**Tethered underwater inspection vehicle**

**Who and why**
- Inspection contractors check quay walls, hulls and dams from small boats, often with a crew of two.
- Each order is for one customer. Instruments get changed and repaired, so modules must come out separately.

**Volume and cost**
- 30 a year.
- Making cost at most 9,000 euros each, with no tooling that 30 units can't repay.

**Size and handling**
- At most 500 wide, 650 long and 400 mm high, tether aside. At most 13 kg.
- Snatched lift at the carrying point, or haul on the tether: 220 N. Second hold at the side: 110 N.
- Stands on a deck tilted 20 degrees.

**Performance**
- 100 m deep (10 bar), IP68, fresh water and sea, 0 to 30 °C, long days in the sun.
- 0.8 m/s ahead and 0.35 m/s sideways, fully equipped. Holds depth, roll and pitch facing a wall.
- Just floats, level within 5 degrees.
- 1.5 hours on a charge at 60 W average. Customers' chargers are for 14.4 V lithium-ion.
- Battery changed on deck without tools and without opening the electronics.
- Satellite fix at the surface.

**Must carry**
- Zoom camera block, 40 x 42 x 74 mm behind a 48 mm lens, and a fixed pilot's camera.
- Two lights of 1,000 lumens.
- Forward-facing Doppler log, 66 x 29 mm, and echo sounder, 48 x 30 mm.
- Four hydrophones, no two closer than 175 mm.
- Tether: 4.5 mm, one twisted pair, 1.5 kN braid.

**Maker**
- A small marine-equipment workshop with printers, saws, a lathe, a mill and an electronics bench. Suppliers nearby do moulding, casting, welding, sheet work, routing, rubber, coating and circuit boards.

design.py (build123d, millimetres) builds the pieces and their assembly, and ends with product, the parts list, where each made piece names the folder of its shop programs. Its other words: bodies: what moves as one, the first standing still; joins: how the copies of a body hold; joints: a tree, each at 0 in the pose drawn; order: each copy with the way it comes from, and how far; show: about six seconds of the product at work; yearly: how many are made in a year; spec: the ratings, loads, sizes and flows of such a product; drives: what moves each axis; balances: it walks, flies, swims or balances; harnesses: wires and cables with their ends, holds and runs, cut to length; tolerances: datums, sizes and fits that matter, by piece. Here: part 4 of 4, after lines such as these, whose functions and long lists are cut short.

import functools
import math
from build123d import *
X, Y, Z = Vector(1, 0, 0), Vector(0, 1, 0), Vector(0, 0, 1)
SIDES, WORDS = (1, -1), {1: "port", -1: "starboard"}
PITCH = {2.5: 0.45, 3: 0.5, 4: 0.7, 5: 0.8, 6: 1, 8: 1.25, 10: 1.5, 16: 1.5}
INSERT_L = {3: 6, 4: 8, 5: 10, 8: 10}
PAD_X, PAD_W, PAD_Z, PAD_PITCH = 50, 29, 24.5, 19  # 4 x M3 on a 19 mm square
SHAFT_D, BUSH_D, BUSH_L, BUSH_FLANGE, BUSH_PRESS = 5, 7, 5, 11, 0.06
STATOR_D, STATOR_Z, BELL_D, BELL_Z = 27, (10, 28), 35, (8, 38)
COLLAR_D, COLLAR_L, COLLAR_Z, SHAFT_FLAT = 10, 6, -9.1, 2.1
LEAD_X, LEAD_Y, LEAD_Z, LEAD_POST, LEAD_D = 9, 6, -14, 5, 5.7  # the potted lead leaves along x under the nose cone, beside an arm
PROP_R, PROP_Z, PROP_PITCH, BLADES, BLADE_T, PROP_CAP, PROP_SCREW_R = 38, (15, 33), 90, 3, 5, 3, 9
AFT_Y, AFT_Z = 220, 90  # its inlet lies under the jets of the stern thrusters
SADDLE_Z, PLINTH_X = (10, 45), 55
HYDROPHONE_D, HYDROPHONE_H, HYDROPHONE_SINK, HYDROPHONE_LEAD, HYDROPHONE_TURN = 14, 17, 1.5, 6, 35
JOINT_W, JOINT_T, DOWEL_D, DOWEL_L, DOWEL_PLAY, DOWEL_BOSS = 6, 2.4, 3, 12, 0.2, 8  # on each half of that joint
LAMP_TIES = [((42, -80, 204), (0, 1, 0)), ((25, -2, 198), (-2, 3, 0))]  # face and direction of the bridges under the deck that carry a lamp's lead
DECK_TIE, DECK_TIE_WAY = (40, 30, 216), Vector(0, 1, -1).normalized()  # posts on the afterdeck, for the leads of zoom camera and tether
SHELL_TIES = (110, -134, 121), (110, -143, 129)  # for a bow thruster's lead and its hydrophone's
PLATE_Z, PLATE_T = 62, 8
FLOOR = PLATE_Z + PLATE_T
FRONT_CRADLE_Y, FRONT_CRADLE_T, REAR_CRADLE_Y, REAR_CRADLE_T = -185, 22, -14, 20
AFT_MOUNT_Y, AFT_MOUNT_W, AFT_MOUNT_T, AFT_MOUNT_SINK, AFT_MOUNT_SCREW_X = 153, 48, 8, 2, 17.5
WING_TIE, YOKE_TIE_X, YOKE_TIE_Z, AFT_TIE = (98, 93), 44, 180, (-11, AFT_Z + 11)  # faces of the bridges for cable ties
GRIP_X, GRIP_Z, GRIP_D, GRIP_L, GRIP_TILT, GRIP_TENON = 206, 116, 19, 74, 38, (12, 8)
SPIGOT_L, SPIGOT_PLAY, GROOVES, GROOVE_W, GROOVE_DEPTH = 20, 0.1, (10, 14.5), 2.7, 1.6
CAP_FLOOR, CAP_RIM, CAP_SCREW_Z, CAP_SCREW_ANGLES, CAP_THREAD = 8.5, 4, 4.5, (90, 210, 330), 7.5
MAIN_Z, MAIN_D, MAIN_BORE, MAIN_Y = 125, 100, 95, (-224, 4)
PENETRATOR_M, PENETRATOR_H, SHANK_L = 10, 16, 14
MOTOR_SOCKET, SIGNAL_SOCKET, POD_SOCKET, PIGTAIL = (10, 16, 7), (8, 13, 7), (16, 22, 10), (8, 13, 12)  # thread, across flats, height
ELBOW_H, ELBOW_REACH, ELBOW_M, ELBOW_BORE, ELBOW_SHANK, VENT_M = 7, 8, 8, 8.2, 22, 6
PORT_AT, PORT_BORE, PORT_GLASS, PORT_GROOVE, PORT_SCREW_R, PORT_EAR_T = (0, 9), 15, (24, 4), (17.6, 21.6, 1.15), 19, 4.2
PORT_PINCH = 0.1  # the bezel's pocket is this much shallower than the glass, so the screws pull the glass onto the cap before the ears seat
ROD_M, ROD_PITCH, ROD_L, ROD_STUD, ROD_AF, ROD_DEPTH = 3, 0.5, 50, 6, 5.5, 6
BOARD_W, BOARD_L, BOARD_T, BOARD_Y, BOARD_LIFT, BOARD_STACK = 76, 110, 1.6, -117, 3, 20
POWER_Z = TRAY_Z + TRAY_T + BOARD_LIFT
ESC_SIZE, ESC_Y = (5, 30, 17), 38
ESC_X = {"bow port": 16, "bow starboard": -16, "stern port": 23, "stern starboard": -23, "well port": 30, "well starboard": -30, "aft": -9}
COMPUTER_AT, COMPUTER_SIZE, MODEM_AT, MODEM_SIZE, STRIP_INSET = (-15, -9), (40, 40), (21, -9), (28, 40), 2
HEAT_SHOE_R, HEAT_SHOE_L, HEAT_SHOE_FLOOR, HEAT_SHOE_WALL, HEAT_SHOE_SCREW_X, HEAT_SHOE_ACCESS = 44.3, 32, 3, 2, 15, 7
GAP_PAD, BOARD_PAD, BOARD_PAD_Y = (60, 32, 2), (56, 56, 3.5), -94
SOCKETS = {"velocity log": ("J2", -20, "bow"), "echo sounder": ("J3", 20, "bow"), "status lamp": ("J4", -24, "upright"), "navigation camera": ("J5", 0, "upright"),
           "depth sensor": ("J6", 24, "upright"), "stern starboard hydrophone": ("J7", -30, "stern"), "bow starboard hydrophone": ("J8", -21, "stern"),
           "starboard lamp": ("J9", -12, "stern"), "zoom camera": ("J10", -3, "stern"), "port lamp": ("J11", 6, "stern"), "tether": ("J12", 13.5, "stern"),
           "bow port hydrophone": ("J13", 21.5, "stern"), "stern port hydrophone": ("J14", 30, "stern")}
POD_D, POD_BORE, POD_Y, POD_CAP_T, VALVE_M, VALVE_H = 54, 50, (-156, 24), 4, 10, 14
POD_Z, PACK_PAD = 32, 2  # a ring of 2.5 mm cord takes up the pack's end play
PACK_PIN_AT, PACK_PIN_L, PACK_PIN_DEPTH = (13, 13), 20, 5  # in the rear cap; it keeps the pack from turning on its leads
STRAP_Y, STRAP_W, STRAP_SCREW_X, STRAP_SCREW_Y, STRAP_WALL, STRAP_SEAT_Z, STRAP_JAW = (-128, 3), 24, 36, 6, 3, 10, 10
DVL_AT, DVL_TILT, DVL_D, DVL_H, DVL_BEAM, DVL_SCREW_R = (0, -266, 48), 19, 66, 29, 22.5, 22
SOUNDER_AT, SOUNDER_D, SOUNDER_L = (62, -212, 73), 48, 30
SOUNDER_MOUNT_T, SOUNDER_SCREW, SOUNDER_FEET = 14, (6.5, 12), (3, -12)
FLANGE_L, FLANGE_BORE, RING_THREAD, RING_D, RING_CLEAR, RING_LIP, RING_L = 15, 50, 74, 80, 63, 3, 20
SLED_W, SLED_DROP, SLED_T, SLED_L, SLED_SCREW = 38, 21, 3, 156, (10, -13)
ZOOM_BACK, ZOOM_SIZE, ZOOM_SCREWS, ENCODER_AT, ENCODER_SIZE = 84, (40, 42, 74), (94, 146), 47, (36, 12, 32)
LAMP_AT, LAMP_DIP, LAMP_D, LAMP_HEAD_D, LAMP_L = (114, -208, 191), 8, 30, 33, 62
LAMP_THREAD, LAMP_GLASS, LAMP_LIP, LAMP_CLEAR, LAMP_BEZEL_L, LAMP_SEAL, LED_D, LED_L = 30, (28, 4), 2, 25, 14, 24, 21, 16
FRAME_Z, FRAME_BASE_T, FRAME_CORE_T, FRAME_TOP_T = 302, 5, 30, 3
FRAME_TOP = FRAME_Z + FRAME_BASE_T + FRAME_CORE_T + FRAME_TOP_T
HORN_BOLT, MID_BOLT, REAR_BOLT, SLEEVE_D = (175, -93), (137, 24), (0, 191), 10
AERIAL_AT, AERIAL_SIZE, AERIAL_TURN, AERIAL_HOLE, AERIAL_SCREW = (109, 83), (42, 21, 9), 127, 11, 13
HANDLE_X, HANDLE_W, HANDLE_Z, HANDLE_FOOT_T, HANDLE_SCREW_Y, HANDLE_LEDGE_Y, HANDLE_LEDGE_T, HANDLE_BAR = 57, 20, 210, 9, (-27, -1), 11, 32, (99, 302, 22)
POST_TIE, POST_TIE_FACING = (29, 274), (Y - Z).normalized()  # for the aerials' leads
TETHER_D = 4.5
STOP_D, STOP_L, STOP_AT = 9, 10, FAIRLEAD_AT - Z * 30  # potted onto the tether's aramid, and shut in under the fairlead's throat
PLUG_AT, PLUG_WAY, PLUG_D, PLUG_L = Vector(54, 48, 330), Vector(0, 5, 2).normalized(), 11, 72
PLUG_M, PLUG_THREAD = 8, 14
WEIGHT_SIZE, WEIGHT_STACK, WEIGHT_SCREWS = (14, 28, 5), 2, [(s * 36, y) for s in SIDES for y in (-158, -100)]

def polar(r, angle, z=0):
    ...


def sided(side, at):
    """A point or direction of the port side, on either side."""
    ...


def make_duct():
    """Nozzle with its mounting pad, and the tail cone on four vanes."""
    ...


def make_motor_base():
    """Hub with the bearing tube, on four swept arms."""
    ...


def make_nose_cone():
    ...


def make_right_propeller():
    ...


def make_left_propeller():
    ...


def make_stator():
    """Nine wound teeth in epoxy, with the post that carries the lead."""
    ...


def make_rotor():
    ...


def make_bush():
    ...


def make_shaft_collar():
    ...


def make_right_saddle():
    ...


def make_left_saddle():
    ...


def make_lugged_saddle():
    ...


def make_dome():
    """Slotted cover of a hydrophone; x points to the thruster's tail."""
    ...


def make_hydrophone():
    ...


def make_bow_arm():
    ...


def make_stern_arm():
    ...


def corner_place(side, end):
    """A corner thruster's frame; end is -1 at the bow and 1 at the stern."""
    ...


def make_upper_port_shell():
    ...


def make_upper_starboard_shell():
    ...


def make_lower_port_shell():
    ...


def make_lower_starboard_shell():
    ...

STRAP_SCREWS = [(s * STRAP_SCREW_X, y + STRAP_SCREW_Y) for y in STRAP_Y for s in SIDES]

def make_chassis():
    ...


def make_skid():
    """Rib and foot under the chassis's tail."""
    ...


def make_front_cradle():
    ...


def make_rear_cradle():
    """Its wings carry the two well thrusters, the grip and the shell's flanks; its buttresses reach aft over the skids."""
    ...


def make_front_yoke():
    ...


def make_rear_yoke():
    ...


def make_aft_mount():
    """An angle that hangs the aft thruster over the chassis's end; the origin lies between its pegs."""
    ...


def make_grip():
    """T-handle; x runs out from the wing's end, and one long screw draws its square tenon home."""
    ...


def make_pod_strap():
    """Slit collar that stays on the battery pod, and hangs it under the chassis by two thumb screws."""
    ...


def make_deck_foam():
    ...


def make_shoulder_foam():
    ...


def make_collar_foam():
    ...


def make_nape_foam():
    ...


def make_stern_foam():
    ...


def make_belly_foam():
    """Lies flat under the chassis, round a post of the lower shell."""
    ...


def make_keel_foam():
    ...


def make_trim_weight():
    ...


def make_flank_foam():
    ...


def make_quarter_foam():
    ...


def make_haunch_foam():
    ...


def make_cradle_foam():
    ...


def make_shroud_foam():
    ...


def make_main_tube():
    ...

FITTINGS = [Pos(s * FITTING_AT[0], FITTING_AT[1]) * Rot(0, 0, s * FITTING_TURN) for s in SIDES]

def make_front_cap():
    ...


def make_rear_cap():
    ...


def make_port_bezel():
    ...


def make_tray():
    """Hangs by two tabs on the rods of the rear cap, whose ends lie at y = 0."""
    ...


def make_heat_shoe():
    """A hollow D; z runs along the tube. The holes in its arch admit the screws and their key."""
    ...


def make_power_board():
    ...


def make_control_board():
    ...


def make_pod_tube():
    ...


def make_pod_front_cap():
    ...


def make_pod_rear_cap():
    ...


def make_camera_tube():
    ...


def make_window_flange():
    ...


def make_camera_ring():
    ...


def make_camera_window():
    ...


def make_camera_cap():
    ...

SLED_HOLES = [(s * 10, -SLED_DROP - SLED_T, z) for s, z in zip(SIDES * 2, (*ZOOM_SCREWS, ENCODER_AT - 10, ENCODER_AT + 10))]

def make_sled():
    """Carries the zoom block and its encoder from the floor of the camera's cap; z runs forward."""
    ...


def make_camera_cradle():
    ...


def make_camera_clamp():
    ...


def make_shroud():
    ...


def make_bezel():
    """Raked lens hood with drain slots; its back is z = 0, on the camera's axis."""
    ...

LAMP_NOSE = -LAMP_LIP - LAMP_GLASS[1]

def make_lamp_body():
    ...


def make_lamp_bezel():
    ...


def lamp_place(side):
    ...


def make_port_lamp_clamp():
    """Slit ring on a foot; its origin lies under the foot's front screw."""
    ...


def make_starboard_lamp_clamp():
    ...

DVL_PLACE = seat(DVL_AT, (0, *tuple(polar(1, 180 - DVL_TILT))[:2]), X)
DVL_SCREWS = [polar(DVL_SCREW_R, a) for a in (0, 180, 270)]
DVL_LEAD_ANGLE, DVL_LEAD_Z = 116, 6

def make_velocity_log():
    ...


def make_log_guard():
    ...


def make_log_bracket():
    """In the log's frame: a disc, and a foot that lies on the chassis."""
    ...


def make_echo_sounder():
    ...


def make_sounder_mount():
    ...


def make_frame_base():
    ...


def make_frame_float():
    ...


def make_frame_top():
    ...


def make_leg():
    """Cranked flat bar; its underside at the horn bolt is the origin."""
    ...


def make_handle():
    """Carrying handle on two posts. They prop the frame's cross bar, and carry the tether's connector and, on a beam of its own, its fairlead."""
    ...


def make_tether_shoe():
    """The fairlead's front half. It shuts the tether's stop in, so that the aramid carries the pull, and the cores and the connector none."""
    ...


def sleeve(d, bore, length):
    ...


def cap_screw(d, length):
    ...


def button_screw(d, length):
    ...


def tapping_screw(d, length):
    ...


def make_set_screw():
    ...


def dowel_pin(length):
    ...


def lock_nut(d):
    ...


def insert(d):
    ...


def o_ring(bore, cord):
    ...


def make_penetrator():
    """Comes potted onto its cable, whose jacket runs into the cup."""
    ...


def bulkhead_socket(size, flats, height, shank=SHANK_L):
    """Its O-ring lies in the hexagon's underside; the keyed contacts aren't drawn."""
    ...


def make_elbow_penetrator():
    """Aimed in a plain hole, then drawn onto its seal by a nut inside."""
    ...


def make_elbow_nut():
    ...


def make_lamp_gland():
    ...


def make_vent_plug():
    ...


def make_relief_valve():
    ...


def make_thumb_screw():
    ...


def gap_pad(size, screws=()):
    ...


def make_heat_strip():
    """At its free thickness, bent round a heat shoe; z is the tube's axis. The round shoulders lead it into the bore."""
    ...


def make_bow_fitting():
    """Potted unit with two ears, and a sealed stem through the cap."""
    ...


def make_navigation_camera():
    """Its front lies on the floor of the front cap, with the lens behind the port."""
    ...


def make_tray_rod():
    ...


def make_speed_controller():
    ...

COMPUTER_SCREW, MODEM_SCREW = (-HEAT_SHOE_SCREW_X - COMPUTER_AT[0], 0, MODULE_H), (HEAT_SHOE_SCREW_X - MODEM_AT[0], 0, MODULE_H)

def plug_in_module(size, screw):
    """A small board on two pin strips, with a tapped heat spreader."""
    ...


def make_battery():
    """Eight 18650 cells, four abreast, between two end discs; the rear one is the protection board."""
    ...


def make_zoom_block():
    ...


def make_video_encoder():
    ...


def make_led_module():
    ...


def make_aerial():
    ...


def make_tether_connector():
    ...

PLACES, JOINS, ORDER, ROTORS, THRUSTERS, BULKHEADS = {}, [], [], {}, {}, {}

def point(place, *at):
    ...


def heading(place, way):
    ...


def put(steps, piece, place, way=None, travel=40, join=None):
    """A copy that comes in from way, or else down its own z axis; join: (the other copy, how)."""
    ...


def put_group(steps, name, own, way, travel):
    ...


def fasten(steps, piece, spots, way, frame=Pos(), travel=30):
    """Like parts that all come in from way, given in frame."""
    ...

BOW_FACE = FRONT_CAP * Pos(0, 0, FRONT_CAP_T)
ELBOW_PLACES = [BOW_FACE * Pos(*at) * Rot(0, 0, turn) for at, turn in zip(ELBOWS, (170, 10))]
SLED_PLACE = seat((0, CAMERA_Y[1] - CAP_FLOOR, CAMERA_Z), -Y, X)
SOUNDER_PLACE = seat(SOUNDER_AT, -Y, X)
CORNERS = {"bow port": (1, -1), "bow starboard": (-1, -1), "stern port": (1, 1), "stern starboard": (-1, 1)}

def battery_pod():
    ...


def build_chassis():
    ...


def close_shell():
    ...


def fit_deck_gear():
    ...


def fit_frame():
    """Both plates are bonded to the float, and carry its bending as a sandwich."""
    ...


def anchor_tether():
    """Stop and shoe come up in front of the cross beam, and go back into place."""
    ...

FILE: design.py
def fill_bay():
    t = WEIGHT_SIZE[2]
    for k in range(WEIGHT_STACK):
        for x, y in WEIGHT_SCREWS:
            put(ORDER, "Trim weight", Pos(x, y, PLATE_Z - (k + 1) * t), -Z, 70)
    fasten(ORDER, "Button screw M4x16", [(x, y, PLATE_Z - WEIGHT_STACK * t) for x, y in WEIGHT_SCREWS], -Z, travel=70)
    put_group(ORDER, "battery pod", battery_pod(), -Z, 80)
    fasten(ORDER, "Thumb screw", [(x, y, STRAP_SEAT_Z) for x, y in STRAP_SCREWS], -Z, travel=80)


# Service: the battery pod is swapped by its plug and four thumb screws. With the shroud off and the four plug pairs on the afterdeck parted, ten screws (legs, handle,
# flanks) free the upper shell with all that stands on it and its leads, and four more the yokes; the rear cap is unplugged from the outside inward, and the main
# housing lifts out to be opened on the bench. With the deck off, and the stern thruster off its arm (one screw), a straight driver reaches a well thruster's four screws
# from aft, through the lower shell and the foam, and that thruster lifts out. Each housing is vacuum-tested through its vent, and bled there before it is opened.
build_chassis()
close_shell()
fit_deck_gear()
fit_frame()
anchor_tether()
fill_bay()


# ---------------------------------------------------------------- wiring
# Rails
#   BAT   battery pod, 14.4 V, 35 A without end and 60 A for 10 s, behind the pack's own self-resetting trip and 50 A fuse:
#         4 x 2.5 cable, cooled by the sea, with a plug at each end. On both sides of both sockets poles 1 and 2 are GND, and 3 and 4 BAT (16.5 A each);
#         in the main housing each pair of AWG16 tails is twisted and soldered into one 4 mm2 cup of the power board's XT60
#   VBUS  BAT behind the shunt and the cut-off. All seven thrusters at their rated torque take 30 A; the four corners at their peak 55 A.
#         The autopilot reads the shunt over the link, and scales all thrust back to stay within the pack's two limits.
#   VM1 to VM7  VBUS behind a 20 A fuse for each speed controller (4.3 A rated, 14 A peak), so that one that fails takes nothing else with it.
#         Each controller measures its own winding's current and, whatever the pulse asks, holds it to 20 A for 10 s at most and to 10 A r.m.s. over any minute:
#         16.3 and 8.2 A r.m.s. a phase, in contacts of 20 A for 10 s and 12 A without end, and in AWG18 tails of 16 A
#   VAUX  VBUS behind its own 4 A fuse, over the link: lamps 1.25 A, zoom camera 0.35 A, velocity log 0.3 A, 5 V converters 0.5 A
#   +5V   converter on the control board, 2 A: computer, tether modem and autopilot, 1 A together
#   V_BOW a second 5 V converter, 2 A, so that a short in a bow lead leaves the computer running. Behind a fast 0.5 A fuse each:
#         V_ECHO for the echo sounder (0.1 A), V_NAV for the navigation camera (0.2 A)
#   V_LOG, V_ZOOM, V_LAMP1, V_LAMP2 (from VAUX): each behind a 1 A fuse, for the thin leads that leave the control board
#   V_HYD +5V behind a filter that also limits it to 50 mA: the hydrophones' preamplifiers
#   +3V3  a regulator on each board, 0.1 A: autopilot, inertial unit, humidity sensor for leaks, depth sensor, acoustic receiver, pulse generator, current monitor
# Each motor has its own sensorless controller (MR30, bulkhead socket, 3 x 0.75 lead); there are no brakes or encoders.
# No joint lies in the water: each outside lead comes with a moulded, keyed pressure-proof plug, and each bulkhead socket but the battery's with its tails.
# Only plugs of one pin-out fit each other: motors push-pull 3, hydrophones M8 3, lamps M8 4, zoom camera M8 6, tether M5 2, battery M17 4.
# The rear cap is plugged in the open, before foam and deck, from the middle outward: battery, hydrophones, motors. What stands on the deck has no plug there:
# four pigtails run round the shell's stern edge to pairs that lie on the afterdeck (PAIRS).
# Each lamp, hydrophone, camera and sensor has its socket on the control board (SOCKETS), and the harness of its name.
# The front cap's leads reach each other's sockets, so each supply has its own plug there: GH 4 for 5 V, GH 5 for 3.3 V, GH 6 for 14.4 V.
# The elbows' tails are potted in, and go to the board's front edge through the open tube; the three plugs on the cap itself all differ: SH 4, SH 3, GH 4.
# Stop: a magnet swiped over the status lamp opens its latching reed switch, and the cut-off drops VBUS.
# On the pilot's command, a lost link or a leak, the autopilot lets go of DISARM, which ends all pulses to the controllers.

HARNESSES = []
PHASES = [("U", "blue", 8.2), ("V", "green", 8.2), ("W", "white", 8.2)]  # r.m.s., at the controller's limit of 10 A
SUPPLY = [("GND", "black", 33), ("BAT", "red", 33)]
PAIRED_SUPPLY = [(net, colour, amps / 2) for net, colour, amps in SUPPLY for _ in range(2)]
PAIR = [("LINE_A", "white", 0.05), ("LINE_B", "blue", 0.05)]
PLUGS = {"Motor socket": ("push-pull 3", MOTOR_SOCKET, {"amps": 12, "mm2": 1}), "Signal socket": ("M8 3", SIGNAL_SOCKET, {}), "Pod socket": ("M17 4", POD_SOCKET, {"amps": 20})}
AFTERDECK = Vector(0, 5, -2).normalized()
# kind, where its halves meet, and the way aft
PAIRS = {"port lamp": ("M8 4", (14, 62, 199), Y), "starboard lamp": ("M8 4", (-14, 62, 199), Y),
         "zoom camera": ("M8 6", (-42, 76, 196), AFTERDECK), "tether": ("M5 2", (42, 70, 198), AFTERDECK)}
# free lengths of each harness, from end to hold to end
CUT = {"bow port motor": [83, 121, 100, 122], "bow starboard motor": [85, 121, 100, 122], "stern port motor": [125], "stern starboard motor": [125],
       "well port motor": [51, 155], "well starboard motor": [52, 155], "aft motor": [54, 115], "bow port phases": [62], "bow starboard phases": [62],
       "stern port phases": [65], "stern starboard phases": [65], "well port phases": [55], "well starboard phases": [55], "aft phases": [68],
       "cells": [80], "battery": [160], "battery tail": [50], "link": [42],
       "bow port hydrophone": [164, 210, 165], "bow starboard hydrophone": [164, 210, 155], "stern port hydrophone": [190], "stern starboard hydrophone": [205],
       "bow port hydrophone tail": [63], "bow starboard hydrophone tail": [60], "stern port hydrophone tail": [68], "stern starboard hydrophone tail": [75],
       "port lamp": [44, 120, 85, 38], "starboard lamp": [44, 120, 85, 38], "port lamp pigtail": [155], "starboard lamp pigtail": [145], "port lamp tail": [62], "starboard lamp tail": [60],
       "velocity log": [115], "velocity log tail": [135], "echo sounder": [56], "echo sounder tail": [135], "depth sensor": [130], "status lamp": [130], "navigation camera": [130],
       "zoom camera": [110, 20], "zoom camera pigtail": [160], "zoom camera tail": [65], "encoder": [35], "zoom block": [33], "satellite": [165, 63], "radio": [165, 63], "satellite tail": [50], "radio tail": [50],
       "tether": [370, 240], "tether whip": [140, 20], "tether pigtail": [170], "tether tail": [65]}


def four_core(rail, first, second, amps):
    return [(rail, "red", amps), (first, "white", 0.02), (second, "green", 0.02), ("GND", "black", amps)]


def end_on(copy, by, at, out, frame=Pos(), row=X, **more):
    return {"on": copy, "by": by, "at": point(frame, Vector(at)), "out": heading(frame, out), "row": heading(frame, row), **more}


def bulkhead(name, **more):
    """The plug on a socket of the rear cap."""
    piece, copy, place = BULKHEADS[name]
    plug, (*_, height), rating = PLUGS[piece]
    return end_on(copy, plug, Z * height, Z, place, keyed="label on the lead", **rating, **more)


def tails(name):
    """Where that socket's tails leave it, inside."""
    piece, copy, place = BULKHEADS[name]
    if piece == "Pod socket":
        return end_on(copy, "solder", -Z * (POD_CAP_T + CAP_FLOOR), -Z, place, -X, pitch=3.2)
    return end_on(copy, "lead", -Z * SHANK_L, -Z, place)


def socket(name):
    return {"board": "Control board-1", "ref": SOCKETS[name][0], "keyed": "label on the lead", "fitted_in_place": SOCKETS[name][2] == "stern"}


def tie(copy, at, along=Y):
    return {"tie": copy, "at": at, "along": along}


def harness(name, after, a, way, b, cores, wire=None, cable=None, side=1, tied=None, share=1, wrap=None, **run):
    """Loose wires of one size, or a cable (kind, diameter), from end a to end b by way of points and holds; side mirrors the points; tied: a later step for the holds;
    share: how many wires meet on each pin of b; wrap: a cover up to the first hold."""
    lengths, holds = iter(CUT.get(name, [0] * 9)), {}
    via = ["a", next(lengths)]
    for stop in way:
        if isinstance(stop, dict):
            holds[f"h{len(holds) + 1}"] = {"after": tied or after} | stop
            via += [f"h{len(holds)}", next(lengths)]
        else:
            via.append([side * stop[0], *stop[1:]])
    pins = [(net, str(k), colour, amps) for k, (net, colour, amps) in enumerate(cores, 1)]
    if wire:
        conductors = {"wires": [[net, "a." + pin, f"b.{math.ceil(int(pin) / share)}", f"{wire} {colour}", amps] for net, pin, colour, amps in pins]}
    else:
        inside = {"cores": [[net, pin, pin, colour, amps] for net, pin, colour, amps in pins]} if cores else {}
        conductors = {"cables": [{"kind": cable[0], "d": cable[1], "from": "a", "to": "b", **inside}]}
    bare = via.index("h1") if wrap else 0
    runs = [{"via": via[:bare + 1], "cover": wrap}] * bool(wrap) + [{"via": via[bare:] + ["b"], **run}]
    HARNESSES.append({"name": name, "after": after, "ends": {"a": a, "b": b}, "holds": holds, "runs": runs, **conductors})


def pigtail(name, after, way, cores, cable, lead=None):
    """From the rear cap to a pair on the afterdeck; gives the pair's other half, for the harness lead."""
    (_, copy, place), (kind, at, aft) = BULKHEADS[name], PAIRS[name]
    half = {"by": kind, "at": at, "row": X, "keyed": "number of poles, and a label on the lead", "after": after}
    harness(name + " pigtail", copy, end_on(copy, "lead", Z * PIGTAIL[2], Z, place), way, half | {"out": aft, "mates": f"{lead or name}.b"}, cores, cable=cable)
    return half | {"out": -aft, "mates": name + " pigtail.b"}


def wire_drives():
    low = FLOOR + LEAD_D / 2 + 0.2
    for k, (name, x) in enumerate(ESC_X.items(), 1):
        s, motor = -1 if "starboard" in name else 1, THRUSTERS[name]
        way = {"bow": [(150, -146, 130), tie(f"Lower {WORDS[s]} shell-1", Vector(s * SHELL_TIES[0][0], *SHELL_TIES[0][1:]) + Z * (low - FLOOR), -X * s), (88, -131, 114), (68, -122, 93),
                       (49, -105, 77), tie("Chassis-1", (s * 44, -76, low)),
                       (50, -50, 74), (68, -24, 75), tie("Chassis-1", (s * 73, 10, low)), (69, 40, 74), (62, 63, 77), (46, 72, 86), (32, 66, 95)],
               "well": [(103, -38, 84), tie("Rear cradle-1", (s * WING_TIE[0], REAR_CRADLE_Y, WING_TIE[1] - LEAD_D / 2 - 0.2)), (92, 20, 90), (79, 48, 91), (69, 68, 99), (55, 75, 111), (42, 67, 122)],
               "stern": [(88, 104, 135), (64, 91, 138), (42, 81, 146), (29, 66, 151)],
               "aft": [tie("Aft mount-1", (AFT_TIE[0], AFT_MOUNT_Y + 2, AFT_Z - LEAD_Z)), (-11, 130, 102), (-4, 100, 93), (0, 70, 87)]}[name.split()[0]]
        harness(name + " motor", motor["stator"], end_on(motor["stator"], "lead", (LEAD_X + LEAD_POST / 2, LEAD_Y, LEAD_Z), X, motor["place"], Y),
                way, bulkhead(name, after="Rear yoke-1"), PHASES, cable=("3x0.75 black PUR cable", LEAD_D), side=s, tied="@stern starboard thruster")
        plug = end_on(f"Speed controller-{k}", "MR30", (x, BOARD_Y + ESC_Y + ESC_SIZE[1] / 2, POWER_Z + 11), Y, row=Z, keyed="label on the lead", fitted_in_place=True)
        harness(name + " phases", "@power stage", tails(name), [], plug, PHASES, "AWG18 silicone")


def wire_supply():
    harness("cells", "Pod socket-2", end_on("Battery-1", "solder", (12, POD_Y[1] - SPIGOT_L, POD_Z - 4), Vector(0, 0.5, 0.87), pitch=3.2), [(10, 8, 40), (-2, 8, 45), (-13, 8, 36), (-11, 9, 24), (-2, 11, 22)],
            end_on("Pod socket-2", "solder", (2, POD_Y[1] - CAP_FLOOR, POD_Z), Vector(0, -0.5, -0.87), pitch=3.2), PAIRED_SUPPLY, "AWG16 silicone")
    harness("battery", "@main housing", end_on("Pod socket-2", "M17 4", (0, POD_Y[1] + POD_CAP_T + POD_SOCKET[2], POD_Z), Y, amps=20, after="@battery pod"),
            [(0, 118, 44), (0, 131, 78), (0, 117, 112), (0, 88, 124)], bulkhead("battery"), PAIRED_SUPPLY, cable=("4x2.5 black PUR cable", 9.6))
    harness("battery tail", "@power stage", tails("battery"), [], {"board": "Power board-1", "ref": "J2", "amps": 35, "mm2": 4, "fitted_in_place": True}, PAIRED_SUPPLY, "AWG16 silicone", share=2)
    link = [*[("VAUX", "red", 1.2)] * 2, *[("GND", "black", 1.2)] * 2, ("SCL", "white", 0.01), ("SDA", "green", 0.01), ("DISARM", "yellow", 0.01), ("REED", "blue", 0.01)]
    harness("link", "@control stage", {"board": "Power board-1", "ref": "J1"}, [(0, -189, 124)], {"board": "Control board-1", "ref": "J1"}, link, "AWG24 silicone")


def wire_lamps_and_hydrophones():
    hydrophones = [name for name in SOCKETS if name.endswith("hydrophone")]
    for k, (corner, (s, end)) in enumerate(CORNERS.items(), 1):
        name = corner + " hydrophone"
        cores = [("V_HYD", "red", 0.01), (f"HYD{hydrophones.index(name) + 1}", "white", 0.01), ("GND", "black", 0.01)]  # the screen goes on the GND pin
        start = point(corner_place(s, end), PLINTH_X - HYDROPHONE_SINK + HYDROPHONE_LEAD, 0, PAD_Z) - Y * end * HYDROPHONE_D / 2
        way = [(99, 130, 193), (84, 114, 183), (56, 108, 162), (39, 104, 136)] if end > 0 else [
            (165, -178, 196), (159, -155, 199), (158, -137, 184), (159, -138, 158), (142, -143, 136), tie(f"Lower {WORDS[s]} shell-1", Vector(s * SHELL_TIES[1][0], *SHELL_TIES[1][1:]) + Z * 2.2, -X * s),
            (88, -141, 142), (74, -136, 170), (57, -126, 188), (45, -100, 189), (45, -55, 188),
            tie("Rear yoke-1", (s * (YOKE_TIE_X - 2.2), REAR_CRADLE_Y, YOKE_TIE_Z)), (38, 20, 182), (33, 48, 183), (27, 66, 175)]
        way += {"stern port": [(31, 88, 120), (22, 66, 116)], "stern starboard": [(28, 94, 112), (13, 70, 105)],
                "bow port": [(19, 71, 162), (11, 62, 149)], "bow starboard": [(19, 74, 160), (17, 71, 143), (20, 59, 135)]}[corner]
        harness(name, f"Hydrophone-{k}", end_on(f"Hydrophone-{k}", "lead", start, -Y * end), way, bulkhead(name, after="Front yoke-1"), cores,
                cable=("3x0.14 screened grey PUR cable", 4), side=s, tied="Quarter foam-2", wrap="grey spiral" if end < 0 else None)
        harness(name + " tail", "@control stage", tails(name), [], socket(name), cores, cable=("3x0.08 screened grey PTFE cable", 2.6))
    for k, s in enumerate(SIDES, 1):
        name, place = WORDS[s] + " lamp", lamp_place(s)
        cores = [(f"V_LAMP{k}", "red", 0.63), (f"LAMP{k}", "black", 0.63)]
        cable = ("2x0.25 black PUR cable", 4.2)
        fore, aft = (tie(f"Upper {WORDS[s]} shell-1", sided(s, at) - Z * 2.3, sided(s, along).normalized()) for at, along in LAMP_TIES)
        way = [{"by": f"Lamp gland-{k}", "at": point(place, 0, 0, -LAMP_L - 4), "along": heading(place, -Z), "after": f"LED module-{k}"}, (111, -122, 202), (96, -114, 200), (72, -112, 199), (50, -104, 200),
               fore, (41, -45, 200), (36, -20, 197), aft, (16, 18, 197)]
        x, _, z = BULKHEADS[name][2].position
        plug = pigtail(name, "@deck", [(x, 50, z), (s * 10, 78, z + 6), (s * 12, 102, 160), (s * 14, 113, 178), (s * 14, 106, 194)], cores, cable)
        harness(name, f"Lamp gland-{k}", end_on(f"LED module-{k}", "solder", Z * (LAMP_NOSE - LED_L), -Z, place), way, plug, cores, cable=cable, side=s, tied="@" + name)
        harness(name + " tail", "@control stage", tails(name), [], socket(name), cores, "AWG26", cover="twisted")


def wire_bow():
    sounder_way = polar(1, 60)
    heads = {"velocity log": (end_on("Velocity log-1", "lead", polar(DVL_D / 2, DVL_LEAD_ANGLE, DVL_LEAD_Z), polar(1, DVL_LEAD_ANGLE), DVL_PLACE, Z),
                              [(-24, -258, 90), (-48, -257, 92), (-68, -250, 103), (-66, -242, 118)], four_core("V_LOG", "LOG_TX", "LOG_RX", 0.3), [(-21, -192, 103), (-30, -184, 102), (-33, -199, 118), (-24, -192, 132)]),
             "echo sounder": (end_on("Echo sounder-1", "lead", sounder_way * SOUNDER_D / 2 + Z * 7, sounder_way, SOUNDER_PLACE, Z),
                              [(81, -222, 108), (80, -235, 123)], four_core("V_ECHO", "ECHO_TX", "ECHO_RX", 0.1), [(31, -191, 106), (21, -185, 101), (24, -199, 118), (22, -192, 132)])}
    for k, (name, (head, outside, cores, inside)) in enumerate(heads.items()):
        elbow, place = f"Elbow penetrator-{k + 1}", ELBOW_PLACES[k]
        harness(name, head["on"], head, outside, end_on(elbow, "M5 4", (ELBOW_REACH, 0, ELBOW_H), X, place, Y, keyed="label on the lead", after="@main housing"), cores, cable=("4x0.14 black PUR cable", 3.9))
        harness(name + " tail", "@electronics", end_on(elbow, "lead", -Z * ELBOW_SHANK, -Z, place), inside, socket(name) | {"fitted_in_place": True}, cores, "AWG28", cover="twisted")
    fittings = {"depth sensor": four_core("+3V3", "SCL", "SDA", 0.01), "status lamp": [("STATUS", "green", 0.01), ("REED", "blue", 0.01), ("GND", "black", 0.01)]}
    for s, place, (name, cores) in zip(SIDES, FITTINGS, fittings.items()):
        harness(name, "@control stage", end_on(name.capitalize() + "-1", f"JST SH {len(cores)}", -Z * 17, -Z, BOW_FACE * place),
                [(30, -200, 151), (19, -185, 158), (11, -160, 159), (11, -138, 156), (20, -139, 155), (24, -153, 152)], socket(name), cores, "AWG28", side=s, cover="twisted")
    harness("navigation camera", "@control stage", end_on("Navigation camera-1", "JST GH 4", (0, MAIN_Y[0] + CAP_FLOOR + 10, 144), Y, keyed="label on the lead"),
            [(-2, -190, 152), (-5, -165, 162), (-5, -135, 162), (3, -130, 157), (2, -150, 154)], socket("navigation camera"), four_core("V_NAV", "NAV_DM", "NAV_DP", 0.2), "AWG28", cover="twisted")


def deck_tie(side, d):
    return tie(f"Upper {WORDS[side]} shell-1", sided(side, DECK_TIE) + X.cross(DECK_TIE_WAY) * (d / 2 + 0.2), DECK_TIE_WAY)


def wire_deck():
    cores, top = four_core("V_ZOOM", "ZOOM_DM", "ZOOM_DP", 0.35), ENCODER_SIZE[1] - SLED_DROP
    gland, cable = PLACES["Penetrator"][0], ("4x0.14 screened black PUR cable", 4.4)
    plug = pigtail("zoom camera", "@zoom camera", [(-21, 58, 117), (-23, 92, 129), (-29, 114, 144), (-37, 120, 168)], cores, cable)
    harness("zoom camera", "@zoom camera", end_on("Penetrator-1", "lead", Z * PENETRATOR_H, Z, gland), [(-5, 7, 281), (-20, 13, 262), (-35, 18, 239), deck_tie(-1, cable[1])], plug, cores, cable=cable)
    harness("zoom camera tail", "@control stage", tails("zoom camera"), [], socket("zoom camera"), cores, "AWG26", cover="twisted")
    harness("encoder", "Video encoder-1", end_on("Penetrator-1", "lead", -Z * SHANK_L, -Z, gland), [], end_on("Video encoder-1", "JST GH 4", (0, top - 4, ENCODER_AT - ENCODER_SIZE[2] / 2), -Z, SLED_PLACE, -X), cores, "AWG26", cover="twisted")
    harness("zoom block", "Video encoder-1", end_on("Video encoder-1", "JST GH 6", (0, top, ENCODER_AT + 9), Y, SLED_PLACE), [], end_on("Zoom block-1", "JST GH 6", (0, 10, ZOOM_BACK), -Z, SLED_PLACE),
            four_core("+12V", "VIDEO_N", "VIDEO_P", 0.25) + [("LENS_TX", "yellow", 0.01), ("LENS_RX", "blue", 0.01)], "AWG28", cover="twisted")
    for k, (s, name, place) in enumerate(zip(SIDES, ("satellite", "radio"), PLACES["Aerial socket"]), 1):
        harness(name, "@frame lid", end_on(name.capitalize() + " aerial-1", "lead", (s * AERIAL_AT[0], AERIAL_AT[1], FRAME_TOP), -Z),
                [(109, 83, 296), (106, 76, 266), (98, 52, 254), (80, 34, 266), tie("Handle-1", Vector(s * HANDLE_X, *POST_TIE) + POST_TIE_FACING * 1.6, -X * s), (37, 22, 274), (26, 9, 284)],
                end_on(f"Aerial socket-{k}", "SMA", Z * SIGNAL_SOCKET[2], Z, place, keyed="label on the lead"), [], cable=("RG174 black coax", 2.8), side=s)
        harness(name + " tail", "Video encoder-1", end_on(f"Aerial socket-{k}", "lead", -Z * SHANK_L, -Z, place), [], end_on("Video encoder-1", "U.FL", (s * 12, top, ENCODER_AT - 6), Y, SLED_PLACE, exit=Y, keyed="label on the lead"), [], cable=("micro coax", 1.13))
    way = [(58, 130, 361), (76, 137, 360), (96, 128, 358), (99, 108, 360), (80, 88, 363), (58, 64, 362), (40, 45, 353), (33, 41, 330), (40, 45, 295), (41, 44, 260), (35, 41, 240), (20, 35, 232), (5, 30, 241),
           {"by": "Tether stop-1", "at": STOP_AT, "along": Z}, (0, 28, 300), (-2, 27, 332), (-20, 27, 357), (-60, 40, 364), (-99, 50, 358)]
    # the tether goes on for 100 m to the surface
    harness("tether", "Tether stop-1", end_on("Tether connector-1", "mould", PLUG_AT + PLUG_WAY * PLUG_L, PLUG_WAY), way, {"by": "open", "at": (-150, 60, 343), "out": (1, -0.2, 0.2)}, PAIR,
            cable=("2x0.25 twisted pair yellow foamed PUR tether cable, neutrally buoyant, aramid braid 1.5 kN", TETHER_D))
    cable = ("2x0.14 twisted pair black PUR cable", 3.5)
    plug = pigtail("tether", "Tether connector-1", [(9, 48, 104), (13, 72, 112), (22, 96, 132), (31, 112, 152), (39, 111, 175)], PAIR, cable, "tether whip")
    harness("tether whip", "Tether connector-1", end_on("Tether connector-1", "mould", PLUG_AT, -PLUG_WAY), [(52, 37, 324), (46, 27, 314), (44, 23, 298), (44, 15, 274), (42, 14, 248), (40, 21, 230), deck_tie(1, cable[1])],
            plug, PAIR, cable=cable)
    harness("tether tail", "@control stage", tails("tether"), [], socket("tether"), PAIR, "AWG26", cover="twisted")


wire_drives()
wire_supply()
wire_lamps_and_hydrophones()
wire_bow()
wire_deck()


def copies(piece, shape):
    return [place * shape for place in PLACES[piece]]


if __name__ == "__main__":
    assembly = Compound(children=[
        *copies("Chassis", make_chassis()),  # Chassis
        *copies("Front cradle", make_front_cradle()),  # Front cradle
        *copies("Rear cradle", make_rear_cradle()),  # Rear cradle
        *copies("Motor base", make_motor_base()),  # Motor base
        *copies("Bush", make_bush()),  # Bush
        *copies("Stator", make_stator()),  # Stator
        *copies("Rotor", make_rotor()),  # Rotor
        *copies("Shaft collar", make_shaft_collar()),  # Shaft collar
        *copies("Right propeller", make_right_propeller()),  # Right propeller
        *copies("Duct", make_duct()),  # Duct
        *copies("Nose cone", make_nose_cone()),  # Nose cone
        *copies("Left propeller", make_left_propeller()),  # Left propeller
        *copies("Grip", make_grip()),  # Grip
        *copies("Aft mount", make_aft_mount()),  # Aft mount
        *copies("Bow arm", make_bow_arm()),  # Bow arm
        *copies("Stern arm", make_stern_arm()),  # Stern arm
        *copies("Log bracket", make_log_bracket()),  # Log bracket
        *copies("Velocity log", make_velocity_log()),  # Velocity log
        *copies("Log guard", make_log_guard()),  # Log guard
        *copies("Sounder mount", make_sounder_mount()),  # Sounder mount
        *copies("Echo sounder", make_echo_sounder()),  # Echo sounder
        *copies("Rear cap", make_rear_cap()),  # Rear cap
        *copies("Motor socket", bulkhead_socket(*MOTOR_SOCKET)),  # Motor socket
        *copies("Signal socket", bulkhead_socket(*SIGNAL_SOCKET)),  # Signal socket
        *copies("Pigtail penetrator", bulkhead_socket(*PIGTAIL)),  # Pigtail penetrator
        *copies("Aerial socket", bulkhead_socket(*SIGNAL_SOCKET)),  # Aerial socket
        *copies("Penetrator", make_penetrator()),  # Penetrator
        *copies("Tray rod", make_tray_rod()),  # Tray rod
        *copies("Tray", make_tray()),  # Tray
        *copies("Heat shoe", make_heat_shoe()),  # Heat shoe
        *copies("Heat strip", make_heat_strip()),  # Heat strip
        *copies("Board pad", gap_pad(BOARD_PAD)),  # Board pad
        *copies("Gap pad", gap_pad(GAP_PAD, [s * HEAT_SHOE_SCREW_X for s in SIDES])),  # Gap pad
        *copies("Power board", make_power_board()),  # Power board
        *copies("Speed controller", make_speed_controller()),  # Speed controller
        *copies("Board spacer", sleeve(6, 3.2, BOARD_LIFT)),  # Board spacer
        *copies("Board pillar", sleeve(6, 3, BOARD_STACK)),  # Board pillar
        *copies("Control board", make_control_board()),  # Control board
        *copies("Computer", plug_in_module(COMPUTER_SIZE, COMPUTER_SCREW)),  # Computer
        *copies("Tether modem", plug_in_module(MODEM_SIZE, MODEM_SCREW)),  # Tether modem
        *copies("Front cap", make_front_cap()),  # Front cap
        *copies("Elbow penetrator", make_elbow_penetrator()),  # Elbow penetrator

        *copies("Vent plug", make_vent_plug()),  # Vent plug
        *copies("Port glass", sleeve(PORT_GLASS[0], 0, PORT_GLASS[1])),  # Port glass
        *copies("Port bezel", make_port_bezel()),  # Port bezel
        *copies("Depth sensor", make_bow_fitting()),  # Depth sensor
        *copies("Status lamp", make_bow_fitting()),  # Status lamp
        *copies("Navigation camera", make_navigation_camera()),  # Navigation camera
        *copies("Main tube", make_main_tube()),  # Main tube
        *copies("Front yoke", make_front_yoke()),  # Front yoke
        *copies("Rear yoke", make_rear_yoke()),  # Rear yoke
        *copies("Skid", make_skid()),  # Skid
        *copies("Keel foam", make_keel_foam()),  # Keel foam
        *copies("Belly foam", make_belly_foam()),  # Belly foam
        *copies("Stern foam", make_stern_foam()),  # Stern foam
        *copies("Lower port shell", make_lower_port_shell()),  # Lower port shell
        *copies("Lower starboard shell", make_lower_starboard_shell()),  # Lower starboard shell
        *copies("Right saddle", make_right_saddle()),  # Right saddle
        *copies("Hydrophone", make_hydrophone()),  # Hydrophone
        *copies("Dome", make_dome()),  # Dome
        *copies("Lugged saddle", make_lugged_saddle()),  # Lugged saddle
        *copies("Left saddle", make_left_saddle()),  # Left saddle
        *copies("Shoulder foam", make_shoulder_foam()),  # Shoulder foam
        *copies("Deck foam", make_deck_foam()),  # Deck foam
        *copies("Nape foam", make_nape_foam()),  # Nape foam
        *copies("Flank foam", make_flank_foam()),  # Flank foam
        *copies("Quarter foam", make_quarter_foam()),  # Quarter foam
        *copies("Haunch foam", make_haunch_foam()),  # Haunch foam
        *copies("Cradle foam", make_cradle_foam()),  # Cradle foam
        *copies("Upper port shell", make_upper_port_shell()),  # Upper port shell
        *copies("Upper starboard shell", make_upper_starboard_shell()),  # Upper starboard shell
        *copies("Lamp body", make_lamp_body()),  # Lamp body
        *copies("LED module", make_led_module()),  # LED module
        *copies("Lamp gland", make_lamp_gland()),  # Lamp gland
        *copies("Lamp glass", sleeve(LAMP_GLASS[0], 0, LAMP_GLASS[1])),  # Lamp glass
        *copies("Lamp bezel", make_lamp_bezel()),  # Lamp bezel
        *copies("Port lamp clamp", make_port_lamp_clamp()),  # Port lamp clamp
        *copies("Starboard lamp clamp", make_starboard_lamp_clamp()),  # Starboard lamp clamp
        *copies("Leg", make_leg()),  # Leg
        *copies("Handle", make_handle()),  # Handle
        *copies("Tether connector", make_tether_connector()),  # Tether connector
        *copies("Camera cradle", make_camera_cradle()),  # Camera cradle
        *copies("Camera cap", make_camera_cap()),  # Camera cap
        *copies("Sled", make_sled()),  # Sled
        *copies("Zoom block", make_zoom_block()),  # Zoom block
        *copies("Video encoder", make_video_encoder()),  # Video encoder
        *copies("Window flange", make_window_flange()),  # Window flange
        *copies("Camera window", make_camera_window()),  # Camera window
        *copies("Camera ring", make_camera_ring()),  # Camera ring
        *copies("Camera tube", make_camera_tube()),  # Camera tube
        *copies("Collar foam", make_collar_foam()),  # Collar foam
        *copies("Camera clamp", make_camera_clamp()),  # Camera clamp
        *copies("Shroud", make_shroud()),  # Shroud
        *copies("Shroud foam", make_shroud_foam()),  # Shroud foam
        *copies("Bezel", make_bezel()),  # Bezel
        *copies("Frame base", make_frame_base()),  # Frame base
        *copies("Frame float", make_frame_float()),  # Frame float
        *copies("Frame sleeve", sleeve(SLEEVE_D, 5.3, FRAME_CORE_T)),  # Frame sleeve
        *copies("Frame top", make_frame_top()),  # Frame top
        *copies("Satellite aerial", make_aerial()),  # Satellite aerial
        *copies("Radio aerial", make_aerial()),  # Radio aerial
        *copies("Trim post", sleeve(SLEEVE_D, 5.3, 20)),  # Trim post
        *copies("Tether stop", sleeve(STOP_D, TETHER_D, STOP_L)),  # Tether stop
        *copies("Tether shoe", make_tether_shoe()),  # Tether shoe
        *copies("Trim weight", make_trim_weight()),  # Trim weight
        *copies("Pod rear cap", make_pod_rear_cap()),  # Pod rear cap
        *copies("Pod socket", bulkhead_socket(*POD_SOCKET, POD_CAP_T + CAP_FLOOR)),  # Pod socket
        *copies("Relief valve", make_relief_valve()),  # Relief valve
        *copies("Thumb screw", make_thumb_screw()),  # Thumb screw
        *copies("Battery", make_battery()),  # Battery
        *copies("Pod front cap", make_pod_front_cap()),  # Pod front cap
        *copies("Pod tube", make_pod_tube()),  # Pod tube
        *copies("Pod strap", make_pod_strap()),  # Pod strap
        *copies("Button screw M3x10", button_screw(3, 10)),  # Button screw M3x10
        *copies("Button screw M3x12", button_screw(3, 12)),  # Button screw M3x12
        *copies("Button screw M3x20", button_screw(3, 20)),  # Button screw M3x20
        *copies("Button screw M3x6", button_screw(3, 6)),  # Button screw M3x6
        *copies("Button screw M3x8", button_screw(3, 8)),  # Button screw M3x8
        *copies("Button screw M4x12", button_screw(4, 12)),  # Button screw M4x12
        *copies("Button screw M4x16", button_screw(4, 16)),  # Button screw M4x16
        *copies("Button screw M4x8", button_screw(4, 8)),  # Button screw M4x8
        *copies("Cap screw M2.5x6", cap_screw(2.5, 6)),  # Cap screw M2.5x6
        *copies("Cap screw M2.5x8", cap_screw(2.5, 8)),  # Cap screw M2.5x8
        *copies("Cap screw M3x14", cap_screw(3, 14)),  # Cap screw M3x14
        *copies("Cap screw M3x20", cap_screw(3, 20)),  # Cap screw M3x20
        *copies("Cap screw M3x25", cap_screw(3, 25)),  # Cap screw M3x25
        *copies("Cap screw M4x10", cap_screw(4, 10)),  # Cap screw M4x10
        *copies("Cap screw M4x12", cap_screw(4, 12)),  # Cap screw M4x12
        *copies("Cap screw M4x20", cap_screw(4, 20)),  # Cap screw M4x20
        *copies("Cap screw M4x25", cap_screw(4, 25)),  # Cap screw M4x25
        *copies("Cap screw M4x30", cap_screw(4, 30)),  # Cap screw M4x30
        *copies("Cap screw M4x35", cap_screw(4, 35)),  # Cap screw M4x35
        *copies("Cap screw M4x40", cap_screw(4, 40)),  # Cap screw M4x40
        *copies("Cap screw M4x50", cap_screw(4, 50)),  # Cap screw M4x50
        *copies("Cap screw M5x16", cap_screw(5, 16)),  # Cap screw M5x16
        *copies("Cap screw M5x50", cap_screw(5, 50)),  # Cap screw M5x50
        *copies("Cap screw M5x70", cap_screw(5, 70)),  # Cap screw M5x70
        *copies("Dowel pin 3x12", dowel_pin(DOWEL_L)),  # Dowel pin 3x12
        *copies("Dowel pin 3x20", dowel_pin(PACK_PIN_L)),  # Dowel pin 3x20
        *copies("Insert M3", insert(3)),  # Insert M3
        *copies("Insert M4", insert(4)),  # Insert M4
        *copies("Insert M5", insert(5)),  # Insert M5
        *copies("Insert M8", insert(8)),  # Insert M8
        *copies("Lock nut M4", lock_nut(4)),  # Lock nut M4
        *copies("Lock nut M5", lock_nut(5)),  # Lock nut M5
        *copies("O-ring 18x1.5", o_ring(18, 1.5)),  # O-ring 18x1.5
        *copies("O-ring 24x1.5", o_ring(24, 1.5)),  # O-ring 24x1.5
        *copies("O-ring 45x2.5", o_ring(45, 2.5)),  # O-ring 45x2.5
        *copies("O-ring 46.5x2", o_ring(46.5, 2)),  # O-ring 46.5x2
        *copies("O-ring 66.5x2", o_ring(66.5, 2)),  # O-ring 66.5x2
        *copies("O-ring 66x2", o_ring(66, 2)),  # O-ring 66x2
        *copies("O-ring 91.5x2", o_ring(91.5, 2)),  # O-ring 91.5x2
        *copies("Set screw M3x3", make_set_screw()),  # Set screw M3x3
        *copies("Tapping screw 2.2x6.5", tapping_screw(2.2, 6.5)),  # Tapping screw 2.2x6.5
        *copies("Tapping screw 2.2x9.5", tapping_screw(2.2, 9.5)),  # Tapping screw 2.2x9.5
        *copies("Tapping screw 2.9x13", tapping_screw(2.9, 13)),  # Tapping screw 2.9x13
        *copies("Tapping screw 2.9x19", tapping_screw(2.9, 19)),  # Tapping screw 2.9x19
        *copies("Tapping screw 2.9x9.5", tapping_screw(2.9, 9.5)),  # Tapping screw 2.9x9.5
        *copies("Thin nut M8x1", make_elbow_nut()),  # Thin nut M8x1
        *copies("Washer M5", sleeve(10, 5.3, 1)),  # Washer M5
    ])


def made(material, finish, *names, **more):
    return {name: {"folder": name.lower().replace(" ", "_"), "material": material, "finish": finish, **more} for name in names}


def unit(name, material, finish, grams, *threads):
    return {"bought": name, "material": material, "finish": finish, "grams": grams, **({"threads": list(threads)} if threads else {})}


def thread(male, d, start, way, length, pitch=None):
    return {"male": male, "d": d, "pitch": pitch or PITCH[d], "from": Vector(start), "to": Vector(start) + way * length}


def standard(name):
    kind, size = name.rsplit(" ", 1)
    if kind == "Insert":
        return {"bought": f"INSERT {size}x{INSERT_L[int(size[1:])]}"}
    if kind == "O-ring":
        return {"bought": f"ORING {size}", "material": "rubber NBR"}
    return {"bought": f"{STANDARDS[kind]} {size}", "material": "stainless steel 316", "finish": "stainless steel"}


STANDARDS = {"Cap screw": "ISO4762", "Button screw": "ISO7380", "Tapping screw": "TAPPING", "Set screw": "ISO4026", "Lock nut": "ISO10511", "Thin nut": "ISO4035", "Washer": "ISO7089",
             "Dowel pin": "ISO2338", "Insert": "INSERT", "O-ring": "ORING"}
ALLOY, SHEET = "aluminium 6061-T6", "aluminium 5052-H32"
BLACK, ANODISED, BLUE = "#202226 plastic", "black anodised", "#0a72b8 anodised"
MOTOR = "flooded brushless outrunner motor 2718, 490 KV, 6 to 20 V, 25 A, epoxy-sealed stator, 316 shaft 5"
THRUSTER_RPM, RATED_NM, PEAK_NM = 3500, 0.2, 0.4  # 19.5 mN m an ampere: 10 A rated, 20 A for seconds
# The speed is reached only by an unloaded propeller: in still water the controller's 20 A limit holds it to 2900 rpm and 30 N, and its 10 A limit to 2050 rpm and 15 N.
# At 0.9 m/s the bare vehicle's 0.07 m2 drag 29 N: 9 N a corner thruster, at 1800 rpm and 0.12 N m, 10 A in all.
# With camera, frame and lamps it takes 0.2 N m and 17 A in all.
# From the pack, a thruster takes 62 W at its rated torque (43 W at the shaft, 19 W in the 0.18 ohm winding) and 197 W at its peak.


def burst(seconds, turns):
    for name, count in turns.items():
        SPUN[name] = SPUN.get(name, 0) - 360 * count * THRUSTERS[name]["hand"]
    return {"move": {name + " propeller": SPUN[name] for name in turns}, "seconds": seconds, "steady": True}


SPUN = {}
AERIAL_THREADS = [thread(False, 3, (s * AERIAL_SCREW, 0, 0), Z, 6) for s in SIDES]
product = {
    "name": "Underwater inspection ROV",
    "yearly": 30,
    "pieces": {
        **made("ASA", "#f04a0a gloss paint", "Upper port shell", "Upper starboard shell", "Lower port shell", "Lower starboard shell"),
        **made("ASA", BLACK, "Duct", "Motor base", "Nose cone", "Right saddle", "Left saddle", "Lugged saddle", "Dome", "Bow arm", "Stern arm", "Front cradle", "Rear cradle",
               "Front yoke", "Rear yoke", "Aft mount", "Skid", "Pod strap", "Port bezel", "Sled", "Camera cradle", "Camera clamp", "Port lamp clamp", "Starboard lamp clamp", "Log bracket", "Sounder mount"),
        **made("ASA", "#303034 plastic", "Grip", "Handle", "Tether shoe"),
        **made("ASA", "#363a44 plastic", "Log guard"),
        **made("ASA", "#66666c plastic", "Shroud"),
        **made("ASA", "#564c56 plastic", "Bezel"),
        **made("ASA", BLACK, "Chassis", "Frame base"),
        **made("ASA", "#565c64 plastic", "Frame top"),
        # "foam" is rigid closed-cell PVC that bears 30 bar, not a soft foam
        **made("foam", "#24262b plastic", "Frame float", "Deck foam", "Shoulder foam", "Collar foam", "Nape foam", "Flank foam", "Quarter foam", "Haunch foam", "Cradle foam", "Stern foam", "Belly foam", "Keel foam"),
        **made("foam", "#4c4e4e plastic", "Shroud foam"),
        **made(ALLOY, ANODISED, "Main tube", "Front cap", "Rear cap", "Pod tube", "Pod front cap", "Pod rear cap", "Camera tube", "Heat shoe"),
        **made(ALLOY, BLUE, "Camera cap"),
        **made(ALLOY, ANODISED, "Window flange", threads=[thread(True, RING_THREAD, (0, 0, 6.5), Z, FLANGE_L - GROOVE_DEPTH - 6.5, 1)]),
        **made(ALLOY, BLUE, "Camera ring", threads=[thread(False, RING_THREAD, (0, 0, -RING_L), Z, 8.5, 1)]),
        **made(ALLOY, ANODISED, "Lamp body", threads=[thread(True, LAMP_THREAD, (0, 0, 1 - LAMP_BEZEL_L), Z, 5.8, 1)]),
        **made(ALLOY, "#74767a anodised", "Lamp bezel", threads=[thread(False, LAMP_THREAD, (0, 0, -LAMP_BEZEL_L), Z, 7, 1)]),
        **made(SHEET, ANODISED, "Leg"),
        **made(SHEET, "aluminium", "Tray"),
        **made("stainless steel 316", "stainless steel", "Trim weight"),
        **made("acrylic", "clear", "Camera window"),
        **made("FR4", "green", "Power board", "Control board"),
        "Stator": unit(MOTOR, "copper on silicon steel, in epoxy", "black plastic", 55),
        "Rotor": unit(MOTOR, "stainless steel 316", "stainless steel", 65, *(thread(False, 3, (s * PROP_SCREW_R, 0, BELL_Z[1]), -Z, 6) for s in SIDES)),
        **{f"{hand} propeller": unit(f"thruster propeller 76 mm, three blades, {hand.lower()} hand, moulded and balanced, for a 35 mm bell", "PC", BLACK, 18) for hand in ("Right", "Left")},
        "Bush": unit("flanged plain bush 5 x 7 x 5, flange 11, plastic, underwater grade", "PPS with solid lubricant, under 0.1% water uptake", "dark grey plastic", 0.25),
        "Shaft collar": unit("shaft collar DIN 705 A5", "stainless steel 316", "stainless steel", 2.7, thread(False, 3, (SHAFT_D / 2, 0, COLLAR_L / 2), X, 2.5)),
        "Hydrophone": unit("potted piezo hydrophone 14 x 17 with 40 dB preamplifier, 5 V, screened lead and plug", "polyurethane", "black plastic", 6),
        "Velocity log": unit("Doppler velocity log, four beams, 66 x 29, 10 to 30 V 4 W, 300 m", "polyurethane", "#59606c plastic", 170, *(thread(False, 3, p, Z, 7) for p in DVL_SCREWS)),
        "Echo sounder": unit("single-beam echo sounder 48 x 30, 5 V 0.5 W, 300 m", "polyurethane", BLACK, 100, *(thread(False, 3, (s * SOUNDER_SCREW[0], SOUNDER_SCREW[1], 0), Z, 8) for s in SIDES)),
        "Motor socket": unit("pressure-proof push-pull bulkhead socket M10, 3 poles, 12 A (20 A for 10 s), 300 m, with face seal and tails", "aluminium 7075", ANODISED, 7, thread(True, MOTOR_SOCKET[0], (0, 0, 0), -Z, SHANK_L)),
        "Signal socket": unit("pressure-proof bulkhead socket M8, 3 poles, 3 A, 300 m, with face seal and tails", "aluminium 7075", ANODISED, 4.5, thread(True, SIGNAL_SOCKET[0], (0, 0, 0), -Z, SHANK_L)),
        "Pigtail penetrator": unit("cable penetrator M8 with face seal and tails, potted onto a lead with a pressure-proof flying socket, 300 m", "aluminium 7075", ANODISED, 5, thread(True, PIGTAIL[0], (0, 0, 0), -Z, SHANK_L)),
        "Aerial socket": unit("pressure-proof SMA bulkhead socket M8, 300 m, with face seal and coax tail", "aluminium 7075", ANODISED, 4.5, thread(True, SIGNAL_SOCKET[0], (0, 0, 0), -Z, SHANK_L)),
        "Penetrator": unit("cable penetrator M10 with face seal, potted onto its lead", "aluminium 7075", ANODISED, 9, thread(True, PENETRATOR_M, (0, 0, 0), -Z, SHANK_L)),
        "Elbow penetrator": unit("pressure-proof elbow bulkhead M8 x 1 with face seal, M5 socket outside and potted tails inside, 300 m", "aluminium 7075", BLUE, 7, thread(True, ELBOW_M, (0, 0, -ELBOW_SHANK), Z, 10, 1)),
        "Lamp gland": unit("compression cable gland M10 with face seal, cable 4.2 mm, 300 m", "aluminium 7075", ANODISED, 4, thread(True, PENETRATOR_M, (0, 0, 0), -Z, 10)),
        "Vent plug": unit("vent and vacuum-test plug M6 with face seal", "aluminium 7075", "#b0205a anodised", 2, thread(True, VENT_M, (0, 0, 0), -Z, 9)),
        "Pod socket": unit("pressure-proof M17 power socket, 4 poles of 20 A with solder cups, M16 x 1.5 with face seal, 300 m", "aluminium 7075", ANODISED, 18, thread(True, POD_SOCKET[0], (0, 0, 0), -Z, POD_CAP_T + CAP_FLOOR)),
        "Relief valve": unit("pressure relief valve M10 with face seal and vacuum-test port, opens at 0.7 bar inside, 300 m", "aluminium 7075", ANODISED, 9, thread(True, VALVE_M, (0, 0, 0), -Z, POD_CAP_T + CAP_FLOOR)),
        "Thumb screw": unit("thumb screw M4 x 60 with fluted plastic head 15", "stainless steel 316", "black plastic", 7, thread(True, 4, (0, 0, -60), Z, 20)),
        "Tether stop": unit("tether stop 9 x 10, potted onto the aramid by the tether's maker, 1 kN", "stainless steel 316", "stainless steel", 3.5),
        "Gap pad": unit("thermal gap pad 60 x 32 x 2, 3 W/mK", "silicone", "grey rubber", 9),
        "Heat strip": unit("graphite-over-foam thermal strip 80 x 12 x 4, 1.5 W/mK, 10 kPa at 30%, polyimide sliding skin, adhesive back", "foam", "dark grey rubber", 1),
        "Board pad": unit("thermal gap pad 56 x 56 x 3.5, 3 W/mK, adhesive on one side", "silicone", "grey rubber", 27),
        "Depth sensor": unit("pressure and temperature sensor 30 bar, 3.3 V, flanged, with stem seal", "stainless steel 316", "#44464a plastic", 9),
        "Status lamp": unit("potted green status lamp 3.3 V with latching reed switch, flanged, with stem seal", "PC", "#1c7a56 plastic", 4),
        "Port glass": unit("toughened glass disc 24 x 4, ground to 0.05 in thickness", "glass", "clear", 4.5),
        "Lamp glass": unit("toughened glass disc 28 x 4", "glass", "clear", 6),
        "LED module": unit("LED module 1000 lm, 10 to 18 V 9 W, with driver, reflector, thermal cut-back and solder pads", "aluminium", "#dfe6f2 plastic", 10),
        "Navigation camera": unit("HD USB camera module with M12 lens, 5 V 1 W", "PC", "black plastic", 16),
        "Zoom block": unit("HD zoom camera block 10x, 12 V 3 W", "aluminium", "#2a2a2c plastic", 210, *(thread(False, 3, (x, -SLED_DROP, z), Y, 7) for x, _, z in SLED_HOLES[:2])),
        "Video encoder": unit("video encoder module with satellite and radio receivers and a humidity sensor for leaks, 9 to 18 V 2 W", "aluminium", "aluminium", 25, *(thread(False, 3, (x, -SLED_DROP, z), Y, 7) for x, _, z in SLED_HOLES[2:])),
        "Speed controller": unit("sensorless brushless speed controller module, reversible, 7 to 26 V 30 A, with phase shunts and a current limit set to 10 A (20 A for 10 s), with MR30 socket", "FR4", "blue plastic", 9),
        "Computer": unit("Linux computer module 40 x 40 with heat spreader, 5 V 3 W", "FR4", "aluminium", 28, thread(False, 3, COMPUTER_SCREW, -Z, 5)),
        "Tether modem": unit("two-wire Ethernet modem module 28 x 40 with heat spreader, 5 V 1.5 W", "FR4", "dark green plastic", 14, thread(False, 3, MODEM_SCREW, -Z, 5)),
        "Battery": unit("lithium-ion battery pack 4S2P high-drain 18650, 14.4 V 6.3 Ah, 35 A (60 A for 10 s), with protection board, thermistor, 50 A fuse and a vented end disc", "lithium-ion cells", "blue plastic", 410),
        "Satellite aerial": unit("potted satellite patch aerial 42 x 21 with coax lead", "polyurethane", "#55565a plastic", 12, *AERIAL_THREADS),
        "Radio aerial": unit("potted 2.4 GHz patch aerial 42 x 21 with coax lead", "polyurethane", "#55565a plastic", 12, *AERIAL_THREADS),
        "Tether connector": unit("wet-mate connector pair, 2 poles, with M8 stud and locking sleeve", "polyurethane", "#55565a plastic", 20, thread(True, PLUG_M, (0, 0, 0), Z, PLUG_THREAD)),
        "Tray rod": unit("male-female hexagon standoff M3 x 50 + 6, 5.5 across flats, brass", "brass", "brass", 11.13, thread(True, ROD_M, (0, 0, -ROD_STUD), Z, ROD_STUD - 1.5 * ROD_PITCH), thread(False, ROD_M, (0, 0, ROD_L), -Z, ROD_DEPTH)),
        "Board spacer": unit("aluminium round spacer M3 x 3, plain, outside 6", "aluminium", "aluminium", 0.2),
        "Board pillar": unit("aluminium round spacer M3 x 20, threaded, outside 6", "aluminium", "aluminium", 1.2, thread(False, 3, (0, 0, 0), Z, BOARD_STACK)),
        "Frame sleeve": unit("aluminium round spacer M5 x 30, plain, outside 10, anodised", "aluminium", ANODISED, 4.5),
        "Trim post": unit("aluminium round spacer M5 x 20, plain, outside 10, anodised", "aluminium", ANODISED, 3),
        **{name: standard(name) for name in PLACES if name.rsplit(" ", 1)[0] in STANDARDS},
    },
    "tolerances": {"Port bezel": {"datums": [(14, 0, PORT_PINCH)], "features": [{"at": (10.5, 0, PORT_GLASS[1]), "place": 0.12}]}},
    "bodies": {"hull": ["Chassis-1"], **{name + " rotor": copies for name, copies in ROTORS.items()}},
    "joins": JOINS,
    "joints": [{"name": name + " propeller", "type": "hinge", "on": "hull", "moves": name + " rotor", "at": point(t["place"], 0, 0, STATOR_Z[0]), "axis": heading(t["place"], Z)} for name, t in THRUSTERS.items()],
    "drives": [{"joint": name + " propeller", "by": [t["stator"], t["rotor"]], "rated": RATED_NM, "peak": PEAK_NM, "speed": THRUSTER_RPM * 6} for name, t in THRUSTERS.items()],
    "balances": True,
    "harnesses": HARNESSES,
    "order": ORDER,
    "show": [{"light": True, "seconds": 0.6},
             burst(1.4, {"well port": 4, "well starboard": 4, "aft": -1}),
             burst(1.6, {"bow port": -5, "bow starboard": -5, "stern port": 5, "stern starboard": 5}),
             burst(1.3, {"bow port": 3, "bow starboard": -3, "stern port": 3, "stern starboard": -3}),
             burst(1.3, {"bow port": -3, "bow starboard": 3, "stern port": 3, "stern starboard": -3, "well port": -3, "well starboard": -3, "aft": 1})],
    "spec": {"grams": 11500, "size": [450, None, None], "volts": 14.4, "watts": 60, "run_hours": 1.5, "ip": 68,
             # carried with a jerk by the handle, hauled out by the tether, lifted by the grip, and a bow and the aft thruster at full thrust
             "loads": [{"on": "Handle-1", "newtons": 220, "way": [0, 0.6, 0.8], "at": [0, *HANDLE_BAR[:2]]}, {"on": "Grip-1", "newtons": 110, "way": Z, "at": [GRIP_X, REAR_CRADLE_Y, GRIP_Z]},
                       {"on": "Handle-1", "newtons": 220, "way": Z, "at": STOP_AT}, {"on": "Duct-4", "newtons": 35, "way": heading(corner_place(1, -1), Z)},
                       {"on": "Duct-3", "newtons": 30, "way": Z}]},
}
